**Small pneumatic angle gripper, normally open**

**Who and why**
- Builders of small-part assembly machines, who put grippers in rows on slides and light arms.
- Air swings two jaws shut. When the air is off, they open by themselves.
- They swap grippers between machines, so existing plates, fingers and switches must fit.

**Targets**
- Grip torque: 159 N mm, both jaws together, at 6 bar
- Part: 32 g, held by friction at the jaw tips (friction 0.1, safety factor 2)
- Each jaw opens 15° from parallel and still grips at parallel
- Closing in 12 ms without fingers; 3 cycles a second
- Repeatability at the jaw tips: 0.1 mm
- Supply: filtered air, 2 to 8 bar
- One jaw at rest bears, one at a time, 40 N along its length, 0.4 N m sideways and 0.5 N m about its pivot

**Limits**
- Room with jaws open: 42 x 18 x 75 mm; housing at most 28 mm wide
- Mass: 60 g
- Indoors, dry, light dust
- No copper alloys: some customers make battery cells

**Must mate with**
- Broad face: M3 screws 18.6 mm apart; 2 mm dowels 18 apart, 10 lower
- One narrow face: M3 screws 11 apart; 2 mm dowels 11 apart, 7.5 lower
- Base: 18 x 11.2 mm rectangle, M3 on one diagonal, 2 mm dowels on the other
- Fingers: two M3 screws 8.6 apart, 2 mm dowel midway
- M3 air fitting on a narrow face
- Type 8 slot switches on both narrow sides, to tell open from gripped

**Volume, price and making**
- 3,000 a year, mid-priced: buyers compare catalogues, so cost matters, but not above reliability.
- We make small pneumatic components. We cannot grind a 2 mm bore in hardened steel.
- Assembly is by a two-armed cell, without hand fitting.

## Design

**What the jaws ask of the piston**

The torque sets the size. At 6 bar, 159 N mm must remain after the return spring and the seals have taken their share. The 32 g part asks for slightly less: half the torque on a 24.4 mm jaw is 79.5 / 24.4 = 3.3 N at each tip, which holds 33 g at the stated friction and safety factor.

The other hard case is 2 bar, where the air must still beat the spring. The spring in turn must beat the seals when the air is off. The largest load on the mechanism comes from outside: 0.5 N m about one pivot.

**Pulling the jaws shut**

Each jaw is an L, with its drive arm pointing inward to a central rod. Pulling the rod down closes both jaws. Pushing to close would use the whole piston area, but the arms would have to point outward. With pivots 7 mm from the centre and 7 mm arms, the drive pins would lie 28 mm apart, which is already the whole permitted housing width. Pulling costs the rod's area and needs a rod seal. It also presses the cap that carries the pivots onto its seat during gripping.

One 2 mm pin through the rod's forked head drives both jaws through open slots in their arms. Links would add two pieces and two more pins, each with its own play. The arms are thinned to 1.35 mm and lie side by side on the pin, so one jaw design serves left and right.

**Bore and arm length**

A 10 mm bore with a 4 mm rod has 66 mm² of area, or 39.6 N at 6 bar. The spring takes 7.6 N and seal drag an estimated 5.9 N, which leaves 26.1 N. On 7 mm arms at 95% efficiency that is 174 N mm.

- An 8 mm bore gives 22.6 N gross and 9 N net, about 60 N mm. It fails.
- A 12 mm bore with the same walls needs a housing about 27 x 18 mm, a fifth more section. That uses up the mass limit for force nobody asked for.
- A 6 mm arm gives 149 N mm and fails. An 8 mm arm widens the housing without need.

The stroke is 2.3 mm: 16.5° open to 1.9° past parallel. A part held at parallel is therefore gripped before the stop is reached. At the open end, a rod that rose 0.2 mm less, to 15°, could leave a jaw at about 14.7°, since the slot's play can take 0.3° off it.

**A spring between two limits**

The spring has 0.6 mm wire and is squeezed from 22.5 mm free to 8.35 mm. Its force therefore changes little, from 6.5 N open to 7.6 N closed. Without pressure the seals should drag with about 2 N, so the spring has more than three times what it needs. At 2 bar the air gives 13.2 N; less 7.6 N of spring and 3.3 N of drag, 2.3 N remains. A much stronger spring would lose the 2 bar target.

**Housing and cap**

The body is 25 x 16 mm in extruded 6063. The die forms both undercut switch slots, which would otherwise need T-slot cutting on every piece. It takes only about 120 m of profile a year. Sawn lengths are then machined on all sides and anodised. The thinnest wall between the air gallery and a slot floor is 1.8 mm; 8 bar puts 0.8 x 5.7 / 1.8 = 2.5 MPa in it.

The jaws sit in a separate cap, milled from 6061. In a one-piece housing, the bridge between the jaws would block the rod's 8 mm head from coming in from above. The cap rests on the body's tongue, is centred by a 10.45 mm pilot and is held down by four 2 mm pins. The skirt holes are 2.1 mm and set 0.05 mm high, so each pin bears on the bottom of its hole while pitch errors are taken up sideways.

**Jaws and their bearings**

The jaws are 420 stainless steel. At 6,000 a year, metal injection moulding gives the heel, arm and blade in one shot. Threads and slot are cut while the blank is soft; the sides and hub are ground after hardening.

The 0.5 N m load is 68.5 N on the drive slot with the jaw open. The slot's prong, 1.36 mm high and 1.35 mm thick, is the weak section: 6 x 68.5 x 1.44 / (1.35 x 1.36²) is about 240 MPa, low for hardened 420.

We cannot grind a 2 mm bore in the hard jaw, so the hub is ground to 3.5 mm and takes a bought acetal sleeve. At 71 N its pressure is 71 / (2 x 2.3) = 15 MPa. Side loads go to the walls of the 3.08 mm jaw slot: 24 N at the finger dowel puts about 38 N on the slot's upper edge.

**Guiding and stopping the rod**

A flanged acetal bush guides rod and piston alone. Bronze is ruled out by the copper limit. With 0.06 mm of play, the piston can stray 0.12 mm; its lands stand 0.25 mm clear of the bore, so only the seal touches. One jaw loaded alone at 16.5° also pushes the rod sideways with 68.5 x sin 16.5° = 19.5 N; acting 13.6 mm above the bush, that puts 19.5 x 13.6 / 6.2 = 43 MPa in the shank.

Two identical polyurethane bumpers end the stroke. The opening one meets the bush flange, the closing one a floor in the body, so the closing blow never reaches the end cover. Grooves across the bumper let air reach the whole piston. If the bumper sealed, 2 bar would act only outside its 7.5 mm rim and give 6.9 N, too little against spring and drag.

**Air and switches**

There is no cable on board. Supply air enters an M3 port and a 1.6 mm passage into a gallery wider than the bore, so the piston seal never crosses a drilled edge. The spring room breathes through a vented screw in a second M3 port. A ring magnet on the piston passes 3 mm from the slot floors. The rod is 303 stainless; the piston and end cover are turned 6061.

Pins, sleeves, seals, magnet, retaining ring and vent screw are bought.

**Order of assembly and service**

Rod seal and bush go in from below, then the rod from above with its drive pin and closing bumper. The opening bumper, washer, piston, spring and cover follow from below, and a retaining ring closes the bore. The cap is pinned on. One arm then slides each jaw through the slot onto the drive pin while the other presses in the pivot pin. On its way in, the jaw's heel passes the top of the switch slot's floor; a chamfer there gives it 0.1 mm of room, where a sharp edge would leave 0.02 mm. Pivot and drive pins slip through the first wall and press into the far one, so pressing cannot squeeze the gap shut.

For service the cover has an M3 thread for a puller, and the piston unscrews from below. The rod seal lies behind the pressed bush, so renewing it means pulling the bush.

**Check against the brief**

- **Torque, 159 N mm:** 174 calculated; to be tested, since the drag is an estimate. It may reach about 8 N before the target is lost.
- **32 g part:** 33 g at the required torque; to be tested with it.
- **15° opening, grip at parallel:** parallel met at nominal sizes, with over 1° in hand; opening met at nominal sizes, with 16.5 - 0.3 = 16.2° after the slot's play. That leaves 1.2°, or 0.16 mm, for errors in the heights of rod, bumper, bush, body and cap, while ISO 2768-m allows ±0.2 mm on the body's 13.7 mm from bore roof to tongue top alone. At parallel the play leaves 0.19 mm, while the body's 1.6 mm from closing stop to tongue top and the cap's 5.8 mm from there to the pivots may each be 0.1 mm out. So neither end is shown with tolerances: closer limits on these heights must be set before release; the opening is to be tested.
- **12 ms, 3 cycles a second:** to be tested. Closing means 192 mm/s on average; heavy fingers need a throttle.
- **Repeatability, 0.1 mm:** to be tested. The slot's 0.08 mm play alone lets an unloaded tip shake 0.08 x 24.4 / 7 = 0.28 mm; grip load takes it up to one side.
- **2 to 8 bar:** calculated to close from 1.6 bar; to be tested. Grip at 2 bar is slight.
- **Jaw loads:** the sections worked out above are well within strength; 40 N along a jaw, 2.5 mm off its pivot, puts 40 + 100 / 7.3 = 54 N on the sleeve, less than the 71 N above; the whole is to be tested. A closing overload can squash the bumper by 0.25 mm, and then the jaw rests on the bridge.
- **Room:** met, 38.1 x 16 x 67.5 mm open in 42 x 18 x 75 mm, housing 25 mm wide of 28 mm.
- **Mass:** met, 53.5 g of 60 g.
- **No copper alloys:** met; the metals are aluminium, stainless and spring steel, and the magnet is bonded NdFeB.
- **Plates, fingers, air fitting:** met, with holes 18.6 and 18 mm apart on the broad face, 11 on the narrow one, 18 x 11.2 on the base and 8.6 on the jaws, and an M3 port. The broad-face threads break into the switch slots after 4.7 mm, so long screws would foul a switch.
- **Switching:** the slots fit up to the cap pins, whose ends stand 0.3 mm into them near the top; telling open from gripped at parallel, 2.1 mm of travel, is to be tested.
- **Dry, light dust:** to be tested. The jaw slots have no wipers.
- **Grinding limit:** met at the pivot by the sleeve. The jaw's 2 H8 finger dowel hole must be reamed soft; whether it keeps its size through hardening isn't shown, and the reamer's size must be settled on hardened samples before release.
- **Two-armed assembly:** to be tested. Seals must be stretched into their grooves, and the piston is screwed on while the rod is held.
- **Reliability:** not shown; wear of seals, sleeves, bumpers and drive slot needs an endurance test before release.
- **Cost:** not costed; pieces and assembly at 3,000 a year must be priced and compared with catalogues before release.

design.py (build123d, millimetres) builds the pieces and their assembly, and ends with product, the parts list, where each made piece names the folder of its shop programs. Its other words: bodies: what moves as one, the first standing still; joins: how the copies of a body hold; joints: a tree, each at 0 in the pose drawn; flexible: thin and springy; stops: copies that meet at the end of a range; loops: pins that close a linkage; springs: their two ends; order: each copy with the way it comes from, and how far; show: about six seconds of the product at work; stands: false if it is held, hung or bolted down; mounted: what a wall, door or bench holds; along: threaded on before the wire is fixed; part_of: the larger machine; yearly: how many are made in a year; spec: the ratings, loads, sizes and flows of such a product; drives: what moves each axis; tools: tool points with their payload; tolerances: datums, sizes and fits that matter, by piece.

FILE: design.py
"""Pneumatic angle gripper, bore 10, single-acting: air closes the jaws, a spring opens them."""
from math import asin, atan, cos, degrees, pi, radians, sin, tan

from build123d import *


# ---- Standard threads and pins
M3, M3_PITCH, M3_CORE = 3, 0.5, 2.5
ROD_THREAD, ROD_PITCH, ROD_CORE, ROD_MOUTH = 2.5, 0.45, 2.05, 2.8  # M2.5 leaves the rod a shoulder to clamp on
TAP_RUN = 1.5  # core hole below a blind thread
REAM_RUN = 0.5  # drilled hole beyond a reamed one
DRILL_POINT = 140
PIN_D, PIN_CHAMFER = 2, 0.2  # ISO 8734 and ISO 2338 pins, m6
# Each pin slips through the wall that it enters and is pressed into the far one, so that no gap is pressed shut
PIN_SEAT, PIN_SLIP = 1.98, 2.02
EDGE = 0.2  # broken edges
LEAD_IN = 0.3  # where pieces enter one another
RAMP = 30  # degrees, of the lead-ins for seals and jaws
TIP_CHAMFER = 0.35  # at the start of the vent screw

# ---- Body: an extruded profile with a tongue on top
WIDTH, THICK, CORNER_R = 25, 16, 0.6
SEAM_Z, TONGUE_H, TONGUE_W, TONGUE_EDGE = 32.2, 6, 11.8, 0.3
BODY_H = SEAM_Z + TONGUE_H
PILOT_H, PILOT_PLAY, PILOT_GAP = 1.5, 0.05, 6  # spigot that centres the cap by its pocket, cut through for the jaws' heels
# T-slots for type 8 proximity switches
SLOT_MOUTH, SLOT_W, SLOT_DEPTH, SLOT_LIP = 5.3, 6.6, 5, 1.6
SLOT_R, SLOT_MOUTH_R, SLOT_LIP_R = 0.4, 0.3, 0.15
# Mounting faces: M3 threads and 2 H8 dowel holes
LAND_Y = 5.5
MOUNT_X, MOUNT_Z = 9.3, 27.5
DOWEL_X, DOWEL_Z = 9, 17.5
SIDE_THREAD_Z, SIDE_DOWEL_Z = 22, 14.5
THREAD_MOUTH = 3.3
THREAD_DEPTH, DOWEL_DEPTH, DOWEL_PILOT = 4.5, 3, 1.9
BASE_Y = 5.6  # in the middle of the lands
BASE_THREADS = [(-DOWEL_X, BASE_Y), (DOWEL_X, -BASE_Y)]
BASE_DOWELS = [(-DOWEL_X, -BASE_Y), (DOWEL_X, BASE_Y)]
# M3 air ports (y, z), each drilled on into a gallery round the bore
SUPPLY_PORT, VENT_PORT = (LAND_Y, 21.5), (-LAND_Y, 7)
PASSAGE_D, PASSAGE_DEPTH = 1.6, 11.5  # wide and short, so that a deburring brush reaches the crossing from the port
# Cylinder, from the base up
BORE_D, ROOF_Z = 10, 24.5
RING_SEAT_D, RING_SEAT_Z = 12, 3.3
RING_GROOVE_D, RING_GROOVE_Z, RING_GROOVE_W = 12.5, 1, 1.1  # DIN 472 for a 12 bore
COVER_SEAT_D, COVER_SEAT_Z = 11, 8.5  # its upper end is the vent gallery
GALLERY_D, GALLERY_Z = 11.4, 20.5  # supply gallery under the roof
GLAND_D, GLAND_Z = 7, 35  # one smooth H7 bore for rod seal and rod bush
GLAND_PILOT = 6.85  # its unreamed end, round the seal's narrow heel and clear of the lip
ROD_HOLE_D = 4.3
RECESS_D = 8.6  # room for the rod's head; its floor is the closing stop

# ---- Cap
TOP_Z, SHOULDER_R, CAP_EDGE = 52.7, 4, 0.3
SEAM_GAP = 0.1  # the cap sits on top of the tongue, clear of the shoulders
SKIRT_PLAY, SKIRT_BAND = 0.12, 0.02  # room for the anodising and for the band, plus or minus, of each side of tongue and channel
BRIDGE_W, JAW_SLOT_W = 12, 3.08
BRIDGE_Z, POCKET_D = 49.5, 10.5  # underside of the bridge, and room for the rod's head and the pilot
PIVOT_X, PIVOT_Z = 7, 44
CAP_PIN_X, CAP_PIN_Z, CAP_PIN_L = 9, 35.2, 5
SKIRT_HOLE_D = 2.1  # takes up errors of pitch; set high, so that the pin bears on its bottom and holds the cap on its seat
PIN_MOUTH = 2.5
PIVOTS = [(-PIVOT_X, PIVOT_Z), (PIVOT_X, PIVOT_Z)]
CAP_PINS = [(-CAP_PIN_X, CAP_PIN_Z), (CAP_PIN_X, CAP_PIN_Z)]
SKIRT_HOLES = [(x, z + (SKIRT_HOLE_D - PIN_D) / 2) for x, z in CAP_PINS]
FRONT_MOUTHS = PIVOTS[1:] + SKIRT_HOLES  # the left pivot hole is plain on the front
DIMPLE_X, DIMPLE_D = 5, 0.5  # on the back only

# ---- Jaw: origin on the pivot, blade along +z, drive arm along -x
OPEN_ANGLE = 16.5  # the drive slot's play and errors of height come off it
JAW_T, JAW_L, BLADE_W, HEEL_R = 3, 24.4, 5.8, 5.4
BLADE_X = HEEL_R - BLADE_W / 2
FINGER_DOWEL_Z, FINGER_PITCH = 16.5, 8.6  # finger face: two M3 and a 2 H8 hole
FINGER_THREADS = [(BLADE_X, FINGER_DOWEL_Z + side * FINGER_PITCH / 2) for side in (-1, 1)]
FINGER_THREAD_MOUTH, FINGER_DOWEL_MOUTH = 3.7, 2.4
ARM_L, ARM_H, ARM_T, ARM_STEP = 8.6, 4.8, 1.35, 4.2  # the arms lap side by side
ARM_LEAD_IN = 0.4  # on the arm's step: centres the jaw as it slides into the cap
HEEL_FLANK, ARM_ROOT_R, JAW_CORNER_R = 1.2, 1.5, 0.8
DRIVE_SLOT_X, DRIVE_SLOT_PLAY = 6.9, 0.08  # centre of the slot's round end; its play outlasts the hardening
SLEEVE_D, SLEEVE_L, SLEEVE_PRESS = 3.5, 2.9, 0.04  # sleeve bearing 2 x 3.5 x 3 h13, shut in by the walls of the jaw slot
SLEEVE_PLAY = 0.04  # on the pivot pin, once the sleeve is pressed in; warm, wet acetal takes 0.012 of it

# ---- Rod: origin at its shoulder
STROKE = 2.3  # from open to about two degrees past parallel; the bumper can give 0.25 more before a jaw meets the bridge
ROD_D, ROD_PLAY, ROD_THREAD_L = 4, 0.02, 5.5  # f7
HEAD_D, HEAD_ABOVE, HEAD_BELOW = 8, 2.5, 6.2  # about the drive pin
FORK_W, FORK_BELOW, NECK_R = 3.4, 4.2, 0.4
FORK_FLARE_X = 2.8  # from here both mouths of the fork flare for the arms

# ---- Bush, bumpers, washer and magnet
BUSH_L, BUSH_FLANGE_D, BUSH_FLANGE_T = 8, 8.5, 0.8  # long enough to guide rod and piston alone
BUSH_PRESS, BUSH_BORE = 0.05, 4.1  # pressing closes the bore to 4.04
BUMPER_D, BUMPER_BORE, BUMPER_T = 7.5, 3.9, 1  # one for each end of the stroke
AIR_WAY_W, AIR_WAY_DEPTH = 2, 0.3  # across the bumper, so that air reaches the whole piston at its stop
WASHER_D, WASHER_BORE, WASHER_T, WASHER_EDGE = 9, 2.55, 1, 0.15
MAGNET_D, MAGNET_BORE, MAGNET_T, MAGNET_PLAY = 9, 5, 2.5, 0.15  # the washer never bears on the magnet

# ---- Piston: origin at the spring's seat
PISTON_D, PISTON_SKIRT, PISTON_CROWN = 9.5, 1.2, 1  # only its seal touches the bore
PISTON_GROOVE_D, PISTON_GROOVE_W = 7, 2.5  # for a 7 x 10 x 2.1 lip seal
NOSE_D, NOSE_L, DRIVER_SLOT = 6.9, 2, 1  # pilot of the spring
PISTON_THREAD_DEPTH, PISTON_DRILL_DEPTH = 5.3, 6.2
CROWN_TOP = PISTON_SKIRT + PISTON_GROOVE_W + PISTON_CROWN
PISTON_H = CROWN_TOP + MAGNET_T + MAGNET_PLAY

# ---- Lip seals of rod and piston: origin at the heel, lips along +z
LIP_SEAL_H, LIP_SEAL_HEEL, LIP_SEAL_PLAY = 2.1, 0.9, 0.15  # the heel runs clear of both walls
LIP_T, LIP_FLARE = 0.35, 0.1  # as moulded; the thin lips bend in by their flare, and the air presses them on

# ---- End cover (origin at its outer face), retaining ring, O-ring, spring and vent screw
COVER_FLANGE_T, COVER_H, COVER_PLAY = 1.2, 4, 0.08
POST_TOP = 7.5  # pilot of the spring; the piston stops short of it
COVER_GROOVE_D, COVER_GROOVE_Z, COVER_GROOVE_W = 9.4, 1.8, 1.4
RING_T, RING_BACK, RING_TIP, RING_LUG, RING_EYE, RING_GAP = 1, 1.7, 1, 3.2, 1.5, 2.4  # DIN 472 12 x 1
COVER_SEAL = (9, 1)  # bore and cord
SPRING_D, SPRING_WIRE, SPRING_COILS, SPRING_FREE = 8.5, 0.6, 5, 22.5  # 6.5 N open, 7.6 N closed
VENT_L, VENT_HOLE, VENT_SOCKET_DEPTH = 3, 0.8, 1.5
VENT_SOCKET, VENT_FLAT, VENT_SUNK = 1.5, 1.1, 0.1

# ---- Heights with the jaws open
DRIVE_PIN_Z = PIVOT_Z + PIVOT_X * tan(radians(OPEN_ANGLE))
SHOULDER_Z = ROOF_Z - BUSH_FLANGE_T - BUMPER_T
ROD_REACH = DRIVE_PIN_Z - SHOULDER_Z
NECK_Z = DRIVE_PIN_Z - HEAD_BELOW
RECESS_Z = NECK_Z - BUMPER_T - STROKE
PISTON_Z = SHOULDER_Z - WASHER_T - PISTON_H
COVER_Z = RING_GROOVE_Z + RING_T
SPRING_Z = COVER_Z + COVER_H
SPRING_FITTED = PISTON_Z - SPRING_Z
JAW_SWING = OPEN_ANGLE - degrees(atan((DRIVE_PIN_Z - STROKE - PIVOT_Z) / PIVOT_X))
RAMP_SLOPE = tan(radians(RAMP))
RAMP_H = (COVER_SEAT_D - BORE_D) / 2 / RAMP_SLOPE

RATED_BAR, MAX_BAR = 6, 8
PISTON_AREA = pi / 4 * (BORE_D**2 - ROD_D**2)
SEAL_DRAG, DRAG_A_BAR = 2, 0.65  # N, of both greased lip seals, which the air presses harder: an estimate
GRIP_TORQUE = 159  # N mm, both jaws together, at the rated pressure
JAW_OPENING = 15  # degrees from parallel that each jaw must reach
JAW_FORCE, JAW_SIDE_MOMENT, JAW_MOMENT = 40, 400, 500  # N and N mm on one jaw, at rest
CLOSING_TIME = 0.012

FROM_BELOW = (Align.CENTER, Align.CENTER, Align.MIN)
FROM_ABOVE = (Align.CENTER, Align.CENTER, Align.MAX)


def thrust(bar):
    """N on the rod, after the drag of the seals and before the spring."""
    return (PISTON_AREA / 10 - DRAG_A_BAR) * bar - SEAL_DRAG


def point_length(d):
    return d / 2 / tan(radians(DRILL_POINT / 2))


def front(x, z):
    return Plane((x, -THICK / 2, z), z_dir=(0, -1, 0))


def back(x, z):
    return Plane((x, THICK / 2, z), z_dir=(0, 1, 0))


def flank(side, y, z):
    return Plane((side * WIDTH / 2, y, z), z_dir=(side, 0, 0))


def base(x, y):
    return Plane((x, y, 0), z_dir=(0, 0, -1))


def drilled(d, depth):
    """A blind hole with the drill's point, at the current locations."""
    Cylinder(d / 2, depth, align=FROM_ABOVE, mode=Mode.SUBTRACT)
    with Locations((0, 0, -depth)):
        Cone(0, d / 2, point_length(d), align=FROM_ABOVE, mode=Mode.SUBTRACT)


def countersunk(d):
    """A 90 degree mouth, at the current locations."""
    Cone(0, d / 2, d / 2, align=FROM_ABOVE, mode=Mode.SUBTRACT)


def tapped(depth, drill_depth, d=M3, core=M3_CORE, mouth=THREAD_MOUTH):
    """A blind thread, at the current locations."""
    drilled(core, drill_depth)
    Cylinder(d / 2, depth, align=FROM_ABOVE, mode=Mode.SUBTRACT)
    countersunk(mouth)


def half_section(*corners):
    """The half section of a round piece, from (diameter, z) corners."""
    with BuildSketch(Plane.XZ, mode=Mode.PRIVATE) as section:
        Polygon(*[(d / 2, z) for d, z in corners], align=None)
    return section.sketch


def body_profile():
    with BuildSketch(mode=Mode.PRIVATE) as profile:
        RectangleRounded(WIDTH, THICK, CORNER_R)
        with GridLocations(WIDTH - SLOT_DEPTH - SLOT_LIP, 0, 2, 1):
            Rectangle(SLOT_DEPTH - SLOT_LIP, SLOT_W, mode=Mode.SUBTRACT)
        with GridLocations(WIDTH, 0, 2, 1):
            Rectangle(2 * SLOT_DEPTH, SLOT_MOUTH, mode=Mode.SUBTRACT)
        for depth, radius in ((0, SLOT_MOUTH_R), (SLOT_LIP, SLOT_LIP_R), (SLOT_DEPTH, SLOT_R)):
            fillet([v for v in profile.vertices() if abs(abs(v.X) + depth - WIDTH / 2) < 0.01 and abs(v.Y) < LAND_Y], radius)
    return profile.sketch


def make_body():
    top = BODY_H + PILOT_H
    with BuildPart() as body:
        extrude(body_profile(), BODY_H)
        # Tongue
        with BuildSketch(Plane.YZ):
            Polygon((TONGUE_W / 2, SEAM_Z), (THICK, SEAM_Z), (THICK, BODY_H), (TONGUE_W / 2 - TONGUE_EDGE, BODY_H),
                    (TONGUE_W / 2, BODY_H - TONGUE_EDGE), align=None)
            mirror(about=Plane.YZ)
        extrude(amount=WIDTH, both=True, mode=Mode.SUBTRACT)
        # Lead-in for the jaws' heels, at the top of the T-slots' floors
        with BuildSketch(Plane.XZ):
            with Locations(*[(side * (WIDTH / 2 - SLOT_DEPTH), BODY_H) for side in (-1, 1)]):
                RegularPolygon(LEAD_IN, 4)
        extrude(amount=JAW_SLOT_W / 2, both=True, mode=Mode.SUBTRACT)
        # Pilot for the cap
        with Locations((0, 0, BODY_H)):
            Cylinder((POCKET_D - PILOT_PLAY) / 2, PILOT_H, align=FROM_BELOW)
        chamfer(body.edges().sort_by(Axis.Z)[-1], LEAD_IN)
        with Locations((0, 0, BODY_H)):
            Box(WIDTH, PILOT_GAP, PILOT_H, align=FROM_BELOW, mode=Mode.SUBTRACT)
        # Cylinder: ring groove, cover seat, bore, supply gallery, gland, rod hole and head recess
        revolve(half_section(
            (0, 0), (RING_SEAT_D + 2 * EDGE, 0), (RING_SEAT_D, EDGE),
            (RING_SEAT_D, RING_GROOVE_Z), (RING_GROOVE_D, RING_GROOVE_Z),
            (RING_GROOVE_D, RING_GROOVE_Z + RING_GROOVE_W), (RING_SEAT_D, RING_GROOVE_Z + RING_GROOVE_W),
            (RING_SEAT_D, RING_SEAT_Z), (COVER_SEAT_D + 2 * EDGE, RING_SEAT_Z),
            (COVER_SEAT_D, RING_SEAT_Z + EDGE / RAMP_SLOPE),
            (COVER_SEAT_D, COVER_SEAT_Z), (BORE_D, COVER_SEAT_Z + RAMP_H),
            (BORE_D, GALLERY_Z), (GALLERY_D, GALLERY_Z), (GALLERY_D, ROOF_Z),
            (GLAND_D + 2 * LEAD_IN, ROOF_Z), (GLAND_D, ROOF_Z + LEAD_IN / RAMP_SLOPE),
            (GLAND_D, GLAND_Z - REAM_RUN), (GLAND_PILOT, GLAND_Z - REAM_RUN), (GLAND_PILOT, GLAND_Z), (ROD_HOLE_D, GLAND_Z),
            (ROD_HOLE_D, RECESS_Z - LEAD_IN), (ROD_HOLE_D + 2 * LEAD_IN, RECESS_Z), (RECESS_D, RECESS_Z),
            (RECESS_D, top - LEAD_IN), (RECESS_D + 2 * LEAD_IN, top), (0, top)), Axis.Z, mode=Mode.SUBTRACT)
        # Cap pin holes and mounting threads, through the lands into the T-slots
        with Locations(*[front(x, z) for x, z in CAP_PINS]):
            Hole(PIN_SEAT / 2, THICK)
        with Locations(*[Plane((x, side * TONGUE_W / 2, z), z_dir=(0, side, 0)) for side in (-1, 1) for x, z in CAP_PINS]):
            countersunk(PIN_MOUTH)
        with Locations(front(-MOUNT_X, MOUNT_Z), front(MOUNT_X, MOUNT_Z)):
            Hole(M3 / 2, THICK)
        # Ports
        ports = [flank(-1, *SUPPLY_PORT), flank(-1, *VENT_PORT)]
        with Locations(*ports):
            drilled(PASSAGE_D, PASSAGE_DEPTH)
        # Blind threads and dowel holes
        with Locations(*ports, *[flank(1, y, SIDE_THREAD_Z) for y in (-LAND_Y, LAND_Y)], *[base(*at) for at in BASE_THREADS]):
            tapped(THREAD_DEPTH, THREAD_DEPTH + TAP_RUN)
        with Locations(front(-DOWEL_X, DOWEL_Z), front(DOWEL_X, DOWEL_Z),
                       *[flank(1, y, SIDE_DOWEL_Z) for y in (-LAND_Y, LAND_Y)], *[base(*at) for at in BASE_DOWELS]):
            drilled(DOWEL_PILOT, DOWEL_DEPTH + REAM_RUN)
            Cylinder(PIN_D / 2, DOWEL_DEPTH, align=FROM_ABOVE, mode=Mode.SUBTRACT)
    return body.part


def make_cap():
    skirt_z = SEAM_Z + SEAM_GAP
    with BuildPart() as cap:
        with BuildSketch(Plane.XZ) as outline:
            with Locations((0, skirt_z)):
                Rectangle(WIDTH, TOP_Z - skirt_z, align=(Align.CENTER, Align.MIN))
            fillet(outline.vertices().group_by(Axis.Y)[-1], SHOULDER_R)
        extrude(amount=THICK / 2, both=True)
        chamfer([e for f in cap.faces().filter_by(Axis.Y) for e in f.edges() if e.center().Z > BODY_H], CAP_EDGE)
        # Channel between the skirts
        with Locations((0, 0, skirt_z)):
            Box(WIDTH, TONGUE_W + SKIRT_PLAY, BODY_H - skirt_z, align=FROM_BELOW, mode=Mode.SUBTRACT)
        # Jaw slot, all round the bridge
        with BuildSketch(Plane.XZ):
            with Locations((0, BODY_H)):
                Rectangle(WIDTH, TOP_Z - BODY_H, align=(Align.CENTER, Align.MIN))
            with Locations((0, BRIDGE_Z)):
                Rectangle(BRIDGE_W, TOP_Z - BRIDGE_Z, align=(Align.CENTER, Align.MIN), mode=Mode.SUBTRACT)
        extrude(amount=JAW_SLOT_W / 2, both=True, mode=Mode.SUBTRACT)
        # Pocket for the rod's head and the body's pilot
        with Locations(Plane((0, 0, BODY_H), z_dir=(0, 0, -1))):
            Cylinder(POCKET_D / 2, BRIDGE_Z - BODY_H, align=FROM_ABOVE, mode=Mode.SUBTRACT)
            countersunk(POCKET_D + 2 * LEAD_IN)
        # Pivot holes: a slip fit in the back wall, a press fit in the front one
        with Locations(*[back(x, z) for x, z in PIVOTS]):
            Hole(PIN_SEAT / 2, THICK)
            Hole(PIN_SLIP / 2, THICK / 2)
        # Holes for the cap pins, through both skirts
        with Locations(*[back(x, z) for x, z in SKIRT_HOLES]):
            Hole(SKIRT_HOLE_D / 2, THICK)
        with Locations(*[front(x, z) for x, z in FRONT_MOUTHS], *[back(x, z) for x, z in PIVOTS + SKIRT_HOLES]):
            countersunk(PIN_MOUTH)
        with Locations(back(DIMPLE_X, PIVOT_Z)):
            countersunk(DIMPLE_D)
    return cap.part


def make_jaw(face_stock=0.0, hole_stock=0.0, thread_d=M3):
    """The finished jaw; with stock a side and the threads' core size, its moulded blank."""
    inner_x, half, edge = HEEL_R - BLADE_W, JAW_T / 2 + face_stock, EDGE + face_stock
    lap_y, ramp = ARM_T - JAW_T / 2, ARM_LEAD_IN + face_stock
    running_d = PIN_D + DRIVE_SLOT_PLAY - 2 * hole_stock
    with BuildPart() as jaw:
        with BuildSketch(Plane.XZ) as outline:
            with BuildLine():
                Polyline((0, -HEEL_R), (-HEEL_FLANK, -HEEL_R), (-HEEL_FLANK, -ARM_H / 2), (-ARM_L, -ARM_H / 2), (-ARM_L, ARM_H / 2),
                         (inner_x, ARM_H / 2), (inner_x, JAW_L), (HEEL_R, JAW_L), (HEEL_R, 0))
                CenterArc((0, 0), HEEL_R, 270, 90)
            make_face()
            fillet(outline.vertices().sort_by_distance((inner_x, ARM_H / 2, 0))[0], ARM_ROOT_R)
            fillet([v for v in outline.vertices() if v.X < -ARM_STEP or abs(v.X + HEEL_FLANK) < 0.01], JAW_CORNER_R)
            chamfer(outline.vertices().group_by(Axis.Y)[-1], EDGE)
        extrude(amount=half, both=True)
        chamfer([e for f in jaw.faces().filter_by(Axis.Y) for e in f.edges()], edge)
        # Drive arm: thinned to lap the other jaw's, and slotted for the drive pin
        with BuildSketch():
            Polygon((-ARM_L, lap_y), (-ARM_STEP, lap_y), (-ARM_STEP, half - ramp), (ramp / RAMP_SLOPE - ARM_STEP, half), (-ARM_L, half), align=None)
        extrude(amount=ARM_H, both=True, mode=Mode.SUBTRACT)
        with BuildSketch(Plane.XZ):
            with Locations((-ARM_L, 0)):
                SlotCenterToCenter(2 * (ARM_L - DRIVE_SLOT_X), running_d)
                RegularPolygon(running_d / 2 + LEAD_IN, 4)
        extrude(amount=JAW_T, both=True, mode=Mode.SUBTRACT)
        # Seat of the pivot sleeve, and finger holes
        for places, d, mouth in (([(0, 0)], SLEEVE_D - 2 * hole_stock, SLEEVE_D + 2 * LEAD_IN),
                                 (FINGER_THREADS, thread_d, FINGER_THREAD_MOUTH),
                                 ([(BLADE_X, FINGER_DOWEL_Z)], PIN_D - 2 * hole_stock, FINGER_DOWEL_MOUTH)):
            with Locations(*[Plane((x, side * half, z), z_dir=(0, side, 0)) for x, z in places for side in (-1, 1)]):
                Hole(d / 2, JAW_T)
                countersunk(mouth + 2 * face_stock)
    return jaw.part


def rod_corners(stock=0.0):
    """(diameter, z) along the rod from its threaded end; stock is left a side on the shank for grinding."""
    shank, neck_z, top = ROD_D - ROD_PLAY + 2 * stock, ROD_REACH - HEAD_BELOW, ROD_REACH + HEAD_ABOVE
    ramp = (shank - ROD_D + 2 * EDGE) / 2 / RAMP_SLOPE
    return [(ROD_THREAD - 2 * LEAD_IN, -ROD_THREAD_L), (ROD_THREAD, LEAD_IN - ROD_THREAD_L), (ROD_THREAD, 0),
            (ROD_D - 2 * EDGE, 0), (shank, ramp), (shank, neck_z),
            (HEAD_D - 2 * LEAD_IN, neck_z), (HEAD_D, neck_z + LEAD_IN), (HEAD_D, top - LEAD_IN), (HEAD_D - 2 * LEAD_IN, top)]


def fork_cheek(reach):
    """(x, y) along one cheek of the fork, with both flares run on to that reach."""
    mouth = FORK_W / 2 + (reach - FORK_FLARE_X) * RAMP_SLOPE
    return [(-reach, mouth), (-FORK_FLARE_X, FORK_W / 2), (FORK_FLARE_X, FORK_W / 2), (reach, mouth)]


def make_rod():
    top = ROD_REACH + HEAD_ABOVE
    with BuildPart() as rod:
        revolve(half_section((0, -ROD_THREAD_L), *rod_corners(), (0, top)), Axis.Z)
        fillet(rod.edges().filter_by(GeomType.CIRCLE).filter_by_position(Axis.Z, 1, ROD_REACH).sort_by(SortBy.RADIUS)[0], NECK_R)
        # Fork for the jaws' arms
        with BuildSketch(Plane.XY.offset(top)):
            Polygon(*[(-side * x, side * y) for side in (1, -1) for x, y in fork_cheek(HEAD_D / 2)], align=None)
        extrude(amount=-HEAD_ABOVE - FORK_BELOW, mode=Mode.SUBTRACT)
        # Hole for the drive pin: a slip fit in the back cheek, a press fit in the front one
        with Locations(Plane((0, HEAD_D / 2, ROD_REACH), z_dir=(0, 1, 0))):
            Hole(PIN_SEAT / 2, HEAD_D)
            Hole(PIN_SLIP / 2, HEAD_D / 2)
            countersunk(PIN_MOUTH)
    return rod.part


def make_piston():
    spigot_d, groove_top = MAGNET_BORE - MAGNET_PLAY, PISTON_SKIRT + PISTON_GROOVE_W
    with BuildPart() as piston:
        revolve(half_section(
            (0, -NOSE_L), (NOSE_D - 2 * LEAD_IN, -NOSE_L), (NOSE_D, LEAD_IN - NOSE_L), (NOSE_D, 0),
            (PISTON_D - 2 * EDGE, 0), (PISTON_D, EDGE), (PISTON_D, PISTON_SKIRT), (PISTON_GROOVE_D, PISTON_SKIRT),
            (PISTON_GROOVE_D, groove_top), (PISTON_D, groove_top), (PISTON_D, CROWN_TOP - LEAD_IN), (PISTON_D - 2 * LEAD_IN, CROWN_TOP),
            (spigot_d, CROWN_TOP), (spigot_d, PISTON_H - EDGE), (spigot_d - 2 * EDGE, PISTON_H), (0, PISTON_H)), Axis.Z)
        with Locations((0, 0, PISTON_H)):
            tapped(PISTON_THREAD_DEPTH, PISTON_DRILL_DEPTH, ROD_THREAD, ROD_CORE, ROD_MOUTH)
        with Locations((0, 0, -NOSE_L)):
            Box(2 * NOSE_D, DRIVER_SLOT, DRIVER_SLOT, align=FROM_BELOW, mode=Mode.SUBTRACT)
    return piston.part


def make_end_cover():
    flange_d, plug_d, groove_top = RING_SEAT_D - COVER_PLAY, COVER_SEAT_D - COVER_PLAY, COVER_GROOVE_Z + COVER_GROOVE_W
    with BuildPart() as cover:
        revolve(half_section(
            (0, 0), (flange_d - 2 * EDGE, 0), (flange_d, EDGE), (flange_d, COVER_FLANGE_T), (plug_d, COVER_FLANGE_T),
            (plug_d, COVER_GROOVE_Z), (COVER_GROOVE_D, COVER_GROOVE_Z), (COVER_GROOVE_D, groove_top), (plug_d, groove_top),
            (plug_d, COVER_H - LEAD_IN), (plug_d - 2 * LEAD_IN, COVER_H), (NOSE_D, COVER_H),
            (NOSE_D, POST_TOP - LEAD_IN), (NOSE_D - 2 * LEAD_IN, POST_TOP), (0, POST_TOP)), Axis.Z)
        # M3 thread for a puller
        with Locations(base(0, 0)):
            tapped(THREAD_DEPTH, THREAD_DEPTH + TAP_RUN)
    return cover.part


def bush_corners():
    """(diameter, z) from the end of the bush, along its seat and out to the flange's rim."""
    seat_d = GLAND_D + BUSH_PRESS
    return [(seat_d - 2 * LEAD_IN, BUSH_L), (seat_d, BUSH_L - LEAD_IN / RAMP_SLOPE), (seat_d, 0), (BUSH_FLANGE_D, 0)]


def make_rod_bush():
    with BuildPart() as bush:
        revolve(half_section(
            *bush_corners(), (BUSH_FLANGE_D, -BUSH_FLANGE_T), (BUSH_BORE + 2 * LEAD_IN, -BUSH_FLANGE_T),
            (BUSH_BORE, LEAD_IN - BUSH_FLANGE_T), (BUSH_BORE, BUSH_L - LEAD_IN), (BUSH_BORE + 2 * LEAD_IN, BUSH_L)), Axis.Z)
    return bush.part


def flat_ring(d, bore, thickness, bore_edge=0):
    with BuildPart() as ring:
        with BuildSketch():
            Circle(d / 2)
            Circle(bore / 2, mode=Mode.SUBTRACT)
        extrude(amount=thickness)
        if bore_edge:
            chamfer(ring.edges().filter_by(GeomType.CIRCLE).group_by(SortBy.RADIUS)[0], bore_edge)
    return ring.part


def make_magnet_washer():
    with BuildPart() as washer:
        Cylinder(WASHER_D / 2, WASHER_T, align=FROM_BELOW)
        with Locations((0, 0, WASHER_T)):
            CounterSinkHole(WASHER_BORE / 2, WASHER_BORE / 2 + WASHER_EDGE, counter_sink_angle=90)
    return washer.part


def make_bumper():
    with BuildPart() as bumper:
        add(flat_ring(BUMPER_D, BUMPER_BORE, BUMPER_T))
        with Locations(base(0, 0)):
            countersunk(BUMPER_BORE + 2 * LEAD_IN)  # clears the neck of the rod
        with BuildSketch(Plane.XY.offset(BUMPER_T)):
            Rectangle(2 * BUMPER_D, AIR_WAY_W)
            Rectangle(AIR_WAY_W, 2 * BUMPER_D)
        extrude(amount=-AIR_WAY_DEPTH, mode=Mode.SUBTRACT)
    return bumper.part


def make_spring():
    return flat_ring(SPRING_D, SPRING_D - 2 * SPRING_WIRE, SPRING_FITTED)


# ---- Bought parts
def make_magnet():
    return flat_ring(MAGNET_D, MAGNET_BORE, MAGNET_T, EDGE)


def make_pivot_sleeve():
    with BuildPart() as sleeve:
        Cylinder((SLEEVE_D + SLEEVE_PRESS) / 2, SLEEVE_L)
        chamfer(sleeve.edges().filter_by(GeomType.CIRCLE), EDGE)
        Hole((PIN_D + SLEEVE_PLAY) / 2)
        chamfer(sleeve.edges().filter_by(GeomType.CIRCLE).group_by(SortBy.RADIUS)[0], LEAD_IN)
    return sleeve.part


def dowel_pin(length):
    with BuildPart() as pin:
        Cylinder(PIN_D / 2, length, align=FROM_BELOW)
        chamfer(pin.edges().filter_by(GeomType.CIRCLE), PIN_CHAMFER)
    return pin.part


def make_pivot_pin():
    return dowel_pin(THICK)


def make_cap_pin():
    return dowel_pin(CAP_PIN_L)


def make_drive_pin():
    return dowel_pin(HEAD_D)


def make_cover_seal():
    bore, cord = COVER_SEAL
    with BuildPart() as ring:
        Torus((bore + cord) / 2, cord / 2)
    return ring.part


def lip_seal(bore, outside):
    """A heel with two thin lips, for the room between those diameters."""
    middle, half = (outside + bore) / 4, (outside - bore) / 4
    heel, crest = half - LIP_SEAL_PLAY, half + LIP_FLARE
    lip = [(heel, 0), (heel, LIP_SEAL_HEEL), (crest, LIP_SEAL_H - EDGE), (crest - LIP_T, LIP_SEAL_H), (heel - LIP_T, LIP_SEAL_HEEL)]
    with BuildPart() as seal:
        with BuildSketch(Plane.XZ):
            Polygon(*[(middle + r, z) for r, z in lip], *[(middle - r, z) for r, z in lip[::-1]], align=None)
        revolve(axis=Axis.Z)
    return seal.part


def make_rod_seal():
    return lip_seal(ROD_D, GLAND_D)


def make_piston_seal():
    return lip_seal(PISTON_GROOVE_D, BORE_D)


def make_retaining_ring():
    outer, lug_r = RING_GROOVE_D / 2, RING_LUG / 2
    eye_angle = asin((RING_GAP / 2 + lug_r) / (outer - lug_r))
    with BuildPart() as ring:
        with BuildSketch():
            Circle(outer)
            with Locations(((RING_BACK - RING_TIP) / 2, 0)):
                Circle(outer - (RING_BACK + RING_TIP) / 2, mode=Mode.SUBTRACT)
            Polygon((0, 0), (outer, -outer * tan(eye_angle)), (outer, outer * tan(eye_angle)), align=None, mode=Mode.SUBTRACT)
            with PolarLocations(outer - lug_r, 2, -degrees(eye_angle), 2 * degrees(eye_angle), endpoint=True):
                Circle(lug_r)
                Circle(RING_EYE / 2, mode=Mode.SUBTRACT)
        extrude(amount=RING_T)
    return ring.part


def make_vent_screw():
    with BuildPart() as screw:
        Cylinder(M3 / 2, VENT_L, align=FROM_ABOVE)
        chamfer(screw.edges().sort_by(Axis.Z)[0], TIP_CHAMFER)
        with BuildSketch():
            RegularPolygon(VENT_SOCKET / 2, 6, major_radius=False, rotation=90)
        extrude(amount=-VENT_SOCKET_DEPTH, mode=Mode.SUBTRACT)
        Hole(VENT_HOLE / 2, VENT_L)
        with Locations((0, VENT_FLAT, 0)):
            Box(M3, M3, VENT_L, align=(Align.CENTER, Align.MIN, Align.MAX), mode=Mode.SUBTRACT)
    return screw.part


if __name__ == "__main__":
    jaw, sleeve, pivot_pin, cap_pin, bumper = make_jaw(), make_pivot_sleeve(), make_pivot_pin(), make_cap_pin(), make_bumper()
    assembly = Compound(children=[
        Location((0, 0, 0)) * make_body(),  # Body-1
        Location((0, 0, 0)) * make_cap(),  # Cap-1
        Location((-PIVOT_X, 0, PIVOT_Z), (0, -OPEN_ANGLE, 180)) * jaw,  # Jaw-1
        Location((PIVOT_X, 0, PIVOT_Z), (0, OPEN_ANGLE, 0)) * jaw,  # Jaw-2
        *[Location((x, 0, z), (90, 0, 0)) * sleeve for x, z in PIVOTS],  # Pivot sleeve
        *[Location((x, THICK / 2, z), (90, 0, 0)) * pivot_pin for x, z in PIVOTS],  # Pivot pin
        *[Location((x, side * THICK / 2, z), (side * 90, 0, 0)) * cap_pin for side in (-1, 1) for x, z in CAP_PINS],  # Cap pin
        Location((0, 0, SHOULDER_Z)) * make_rod(),  # Rod-1
        Location((0, HEAD_D / 2, DRIVE_PIN_Z), (90, 0, 0)) * make_drive_pin(),  # Drive pin-1
        Location((0, 0, ROOF_Z)) * make_rod_bush(),  # Rod bush-1
        Location((0, 0, GLAND_Z), (180, 0, 0)) * make_rod_seal(),  # Rod seal-1
        Location((0, 0, SHOULDER_Z)) * bumper,  # Bumper-1
        Location((0, 0, NECK_Z), (180, 0, 0)) * bumper,  # Bumper-2
        Location((0, 0, SHOULDER_Z - WASHER_T)) * make_magnet_washer(),  # Magnet washer-1
        Location((0, 0, PISTON_Z + CROWN_TOP)) * make_magnet(),  # Magnet-1
        Location((0, 0, PISTON_Z)) * make_piston(),  # Piston-1
        Location((0, 0, PISTON_Z + PISTON_SKIRT)) * make_piston_seal(),  # Piston seal-1
        Location((0, 0, SPRING_Z)) * make_spring(),  # Spring-1
        Location((0, 0, COVER_Z)) * make_end_cover(),  # End cover-1
        Location((0, 0, COVER_Z + COVER_GROOVE_Z + COVER_GROOVE_W / 2)) * make_cover_seal(),  # Cover seal-1
        Location((0, 0, RING_GROOVE_Z)) * make_retaining_ring(),  # Retaining ring-1
        Location((VENT_SUNK - WIDTH / 2, *VENT_PORT), (0, -90, 0)) * make_vent_screw(),  # Vent screw-1
    ])

UP, DOWN = [0, 0, 1], [0, 0, -1]
LEAN_COS, LEAN_SIN = cos(radians(OPEN_ANGLE)), sin(radians(OPEN_ANGLE))


def on_jaw(side, x, z):
    """A point of the open left (-1) or right (1) jaw."""
    return [side * (PIVOT_X + x * LEAN_COS + z * LEAN_SIN), 0, PIVOT_Z - x * LEAN_SIN + z * LEAN_COS]


def thread(male, d, pitch, start, end):
    return {"male": male, "d": d, "pitch": pitch, "from": [0, 0, start], "to": [0, 0, end]}


product = {
    "name": "Pneumatic angle gripper, size 10, single-acting, normally open",
    "yearly": 3000,
    "pieces": {
        "Body": {"folder": "body", "material": "aluminium 6063-T6", "finish": "anodised aluminium"},
        "Cap": {"folder": "cap", "material": "aluminium 6061-T6", "finish": "matt anodised aluminium"},
        "Jaw": {"folder": "jaw", "material": "stainless steel 420", "finish": "stainless steel"},
        "Rod": {"folder": "rod", "material": "stainless steel 303", "finish": "stainless steel",
                "threads": [thread(True, ROD_THREAD, ROD_PITCH, -WASHER_T, -ROD_THREAD_L)]},
        "Piston": {"folder": "piston", "material": "aluminium 6061-T6", "finish": "anodised aluminium",
                   "threads": [thread(False, ROD_THREAD, ROD_PITCH, PISTON_H, PISTON_H - PISTON_THREAD_DEPTH)]},
        "End cover": {"folder": "end_cover", "material": "aluminium 6061-T6", "finish": "anodised aluminium"},
        "Rod bush": {"folder": "rod_bush", "material": "acetal (POM)", "finish": "white plastic"},
        "Magnet washer": {"folder": "magnet_washer", "material": "stainless steel 303", "finish": "stainless steel"},
        "Bumper": {"folder": "bumper", "material": "TPU", "finish": "yellow plastic"},
        "Spring": {"folder": "spring", "material": "stainless steel 304", "finish": "stainless steel"},
        "Pivot sleeve": {"bought": "acetal sleeve bearing 2 x 3.5 x 3 (ISO 3547-1 sizes)", "material": "acetal (POM)", "finish": "dark grey plastic"},
        "Pivot pin": {"bought": "ISO 8734 hardened dowel pin 2 m6 x 16", "material": "stainless steel 420", "finish": "stainless steel"},
        "Drive pin": {"bought": "ISO 8734 hardened dowel pin 2 m6 x 8", "material": "stainless steel 420", "finish": "stainless steel"},
        "Cap pin": {"bought": "ISO2338 2x5", "finish": "stainless steel"},
        "Magnet": {"bought": "ring magnet 9 x 5 x 2.5, bonded NdFeB, axial", "finish": "dark grey plastic", "grams": 0.65},
        "Piston seal": {"bought": "pneumatic piston lip seal 7 x 10 x 2.1 NBR", "material": "rubber NBR", "finish": "black rubber"},
        "Rod seal": {"bought": "pneumatic rod lip seal 4 x 7 x 2.1 NBR", "material": "rubber NBR", "finish": "black rubber"},
        "Cover seal": {"bought": "ORING 9x1", "material": "rubber NBR"},
        "Retaining ring": {"bought": "DIN 472 internal circlip 12 x 1", "material": "spring steel", "finish": "blackened steel", "flexible": True},
        "Vent screw": {"bought": "vented hex socket set screw M3 x 3", "material": "stainless steel 304", "finish": "stainless steel",
                       "threads": [thread(True, M3, M3_PITCH, 0, -VENT_L)]},
    },
    "bodies": {
        "housing": ["Body-1", "Cap-1"],
        "piston": ["Piston-1", "Piston seal-1", "Magnet-1", "Magnet washer-1", "Bumper-1", "Bumper-2", "Rod-1", "Drive pin-1"],
        "left jaw": ["Jaw-1", "Pivot sleeve-1"],
        "right jaw": ["Jaw-2", "Pivot sleeve-2"],
    },
    "joins": [
        # The cap is shut in between its seat, its pilot and these four pins, which pass through its skirts
        *[[f"Cap pin-{n}", "Body-1", "press"] for n in (1, 2, 3, 4)],
        *[[f"Pivot pin-{n}", "Cap-1", "press"] for n in (1, 2)],
        *[[f"Pivot sleeve-{n}", f"Jaw-{n}", "press"] for n in (1, 2)],
        ["Drive pin-1", "Rod-1", "press"],
        ["Rod bush-1", "Body-1", "press"],
        ["Bumper-2", "Rod-1", "press"],  # stretched onto the shank
        ["Retaining ring-1", "Body-1", "snap"],
        ["Magnet-1", "Piston-1", "glue"],
        # Both are screwed in with a medium thread locker, and can be unscrewed
        ["Piston-1", "Rod-1", "glue"],
        ["Vent screw-1", "Body-1", "glue"],
    ],
    "joints": [
        {"name": "stroke", "type": "slide", "on": "housing", "moves": "piston", "at": [0, 0, ROOF_Z], "axis": DOWN, "range": [0, STROKE]},
        {"name": "left jaw", "type": "hinge", "on": "housing", "moves": "left jaw", "at": [-PIVOT_X, 0, PIVOT_Z], "axis": [0, 1, 0], "range": [0, JAW_SWING]},
        {"name": "right jaw", "type": "hinge", "on": "housing", "moves": "right jaw", "at": [PIVOT_X, 0, PIVOT_Z], "axis": [0, -1, 0], "range": [0, JAW_SWING]},
    ],
    "loops": [
        {"between": ["left jaw", "piston"], "type": "slot", "at": [0, 0, DRIVE_PIN_Z], "axis": [0, 1, 0], "along": [LEAN_COS, 0, LEAN_SIN]},
        {"between": ["right jaw", "piston"], "type": "slot", "at": [0, 0, DRIVE_PIN_Z], "axis": [0, 1, 0], "along": [-LEAN_COS, 0, LEAN_SIN]},
    ],
    "stops": [
        {"joint": "stroke", "at": 0, "between": ["Bumper-1", "Rod bush-1"]},
        {"joint": "stroke", "at": STROKE, "between": ["Bumper-2", "Body-1"]},
    ],
    "springs": [{"copy": "Spring-1", "from": ["housing", [0, 0, SPRING_Z]], "to": ["piston", [0, 0, PISTON_Z]]}],
    # Supply: air at 2 to 8 bar through the upper M3 port, from a 3/2 valve of the host machine. Nothing electric is on board.
    "drives": [{"joint": "stroke", "by": ["Body-1", "Piston-1"], "rated": thrust(RATED_BAR), "peak": thrust(MAX_BAR), "speed": STROKE / CLOSING_TIME}],
    "tools": [{"on": "Jaw-2", "at": on_jaw(1, HEEL_R - BLADE_W, JAW_L), "payload_kg": 0.032}],
    "order": [
        {"put": ["Body-1"]},
        {"put": ["Rod seal-1"], "from": DOWN, "travel": 38},  # greased, heel first
        {"put": ["Rod bush-1"], "from": DOWN, "travel": 35},  # pressed home to its flange
        # The front cheek lies in the anvil's nest, which also stops the pin flush
        {"group": "rod", "steps": [{"put": ["Rod-1"]}, {"put": ["Drive pin-1"], "from": [0, 1, 0], "travel": 12},
                                   {"put": ["Bumper-2"], "from": DOWN, "travel": 26}]},  # chamfer toward the head
        {"put": ["@rod"], "from": UP, "travel": 28},  # with a sleeve over its thread, to spare the seal
        {"put": ["Bumper-1"], "from": DOWN, "travel": 28},  # air ways toward the bush
        {"put": ["Magnet washer-1"], "from": DOWN, "travel": 28},
        # The seals of piston and cover are stretched over the land into their grooves, not slid on straight
        {"group": "piston", "steps": [{"put": ["Piston-1"]}, {"put": ["Piston seal-1"], "from": UP, "travel": 10},
                                      {"put": ["Magnet-1"], "from": UP, "travel": 8}]},
        {"put": ["@piston"], "from": DOWN, "travel": 26},  # screwed on by its slot, while a blade in the fork holds the rod in line with the tongue
        {"put": ["Spring-1"], "from": DOWN, "travel": 20},
        {"group": "cover", "steps": [{"put": ["End cover-1"]}, {"put": ["Cover seal-1"], "from": UP, "travel": 10}]},
        {"put": ["@cover"], "from": DOWN, "travel": 15},
        {"put": ["Retaining ring-1"], "from": DOWN, "travel": 8},  # drawn in by its eyes
        {"put": ["Cap-1"], "from": UP, "travel": 20},  # onto its pilot and seat
        # The anvil bears on the body, not on the cap
        {"put": ["Cap pin-1", "Cap pin-2"], "from": [0, -1, 0], "travel": 10},
        {"put": ["Cap pin-3", "Cap pin-4"], "from": [0, 1, 0], "travel": 10},
        # With the cap's front on the anvil, one arm slides a jaw through the slot onto the drive pin and holds it; the other presses its pivot pin
        {"group": "left jaw", "steps": [{"put": ["Jaw-1"]}, {"put": ["Pivot sleeve-1"], "from": [0, 1, 0], "travel": 6}]},
        {"put": ["@left jaw"], "from": [-LEAN_COS, 0, -LEAN_SIN], "travel": 16},
        {"put": ["Pivot pin-1"], "from": [0, 1, 0], "travel": 20},
        {"group": "right jaw", "steps": [{"put": ["Jaw-2"]}, {"put": ["Pivot sleeve-2"], "from": [0, -1, 0], "travel": 6}]},
        {"put": ["@right jaw"], "from": [LEAN_COS, 0, -LEAN_SIN], "travel": 16},
        {"put": ["Pivot pin-2"], "from": [0, 1, 0], "travel": 20},
        {"put": ["Vent screw-1"], "from": [-1, 0, 0], "travel": 8},
    ],
    "show": [
        {"move": {"stroke": STROKE}, "seconds": 1.2},
        {"move": {"stroke": STROKE}, "seconds": 0.8},
        {"move": {"stroke": 0}, "seconds": 1.2},
        *[{"move": {"stroke": to}, "seconds": 0.7} for to in (STROKE, 0, STROKE, 0)],
    ],
    # The sides of the tongue, and those of the cap's channel, are each finished in one set-up with the pilot or its pocket
    "tolerances": {
        piece: {"general": "ISO 2768-mK", "features": [{"at": [0, side * width / 2, CAP_PIN_Z], "place": SKIRT_BAND} for side in (-1, 1)]}
        for piece, width in (("Body", TONGUE_W), ("Cap", TONGUE_W + SKIRT_PLAY))
    },
    "stands": False,
    "mounted": ["Body-1"],
    "part_of": "pick-and-place robot",
    "spec": {
        "size": [38.1, THICK, 67.5],
        "grams": 53.5,
        "mates": [["Body-1", "M3"], ["Jaw-1", "M3"], ["Jaw-2", "M3"]],
        # Rated is the air's force on the piston, before any friction
        "work": [{"drive": "stroke", "by": "fluid", "out": "right jaw", "travel": JAW_OPENING, "newtons": GRIP_TORQUE, "rated": PISTON_AREA * RATED_BAR / 10}],
        "loads": [
            {"in": "Body-1", "bar": MAX_BAR},
            {"on": "Jaw-2", "newtons": JAW_FORCE, "way": UP, "at": on_jaw(1, BLADE_X, FINGER_DOWEL_Z)},
            {"on": "Jaw-1", "newtons": JAW_SIDE_MOMENT / FINGER_DOWEL_Z, "way": [0, 1, 0], "at": on_jaw(-1, BLADE_X, FINGER_DOWEL_Z)},
            {"joint": "right jaw", "newton_metres": JAW_MOMENT / 1000},
        ],
        "flows": [
            {"of": "air", "bar": MAX_BAR, "in": [1 - WIDTH / 2, *SUPPLY_PORT], "out": [BORE_D / 2, 0, ROOF_Z - 1], "bore": 1},
            {"of": "air", "bar": 0.2, "in": [0, -(SPRING_D + BORE_D) / 4, COVER_SEAT_Z], "out": [1 - WIDTH / 2, *VENT_PORT], "bore": 0.6},
        ],
    },
}
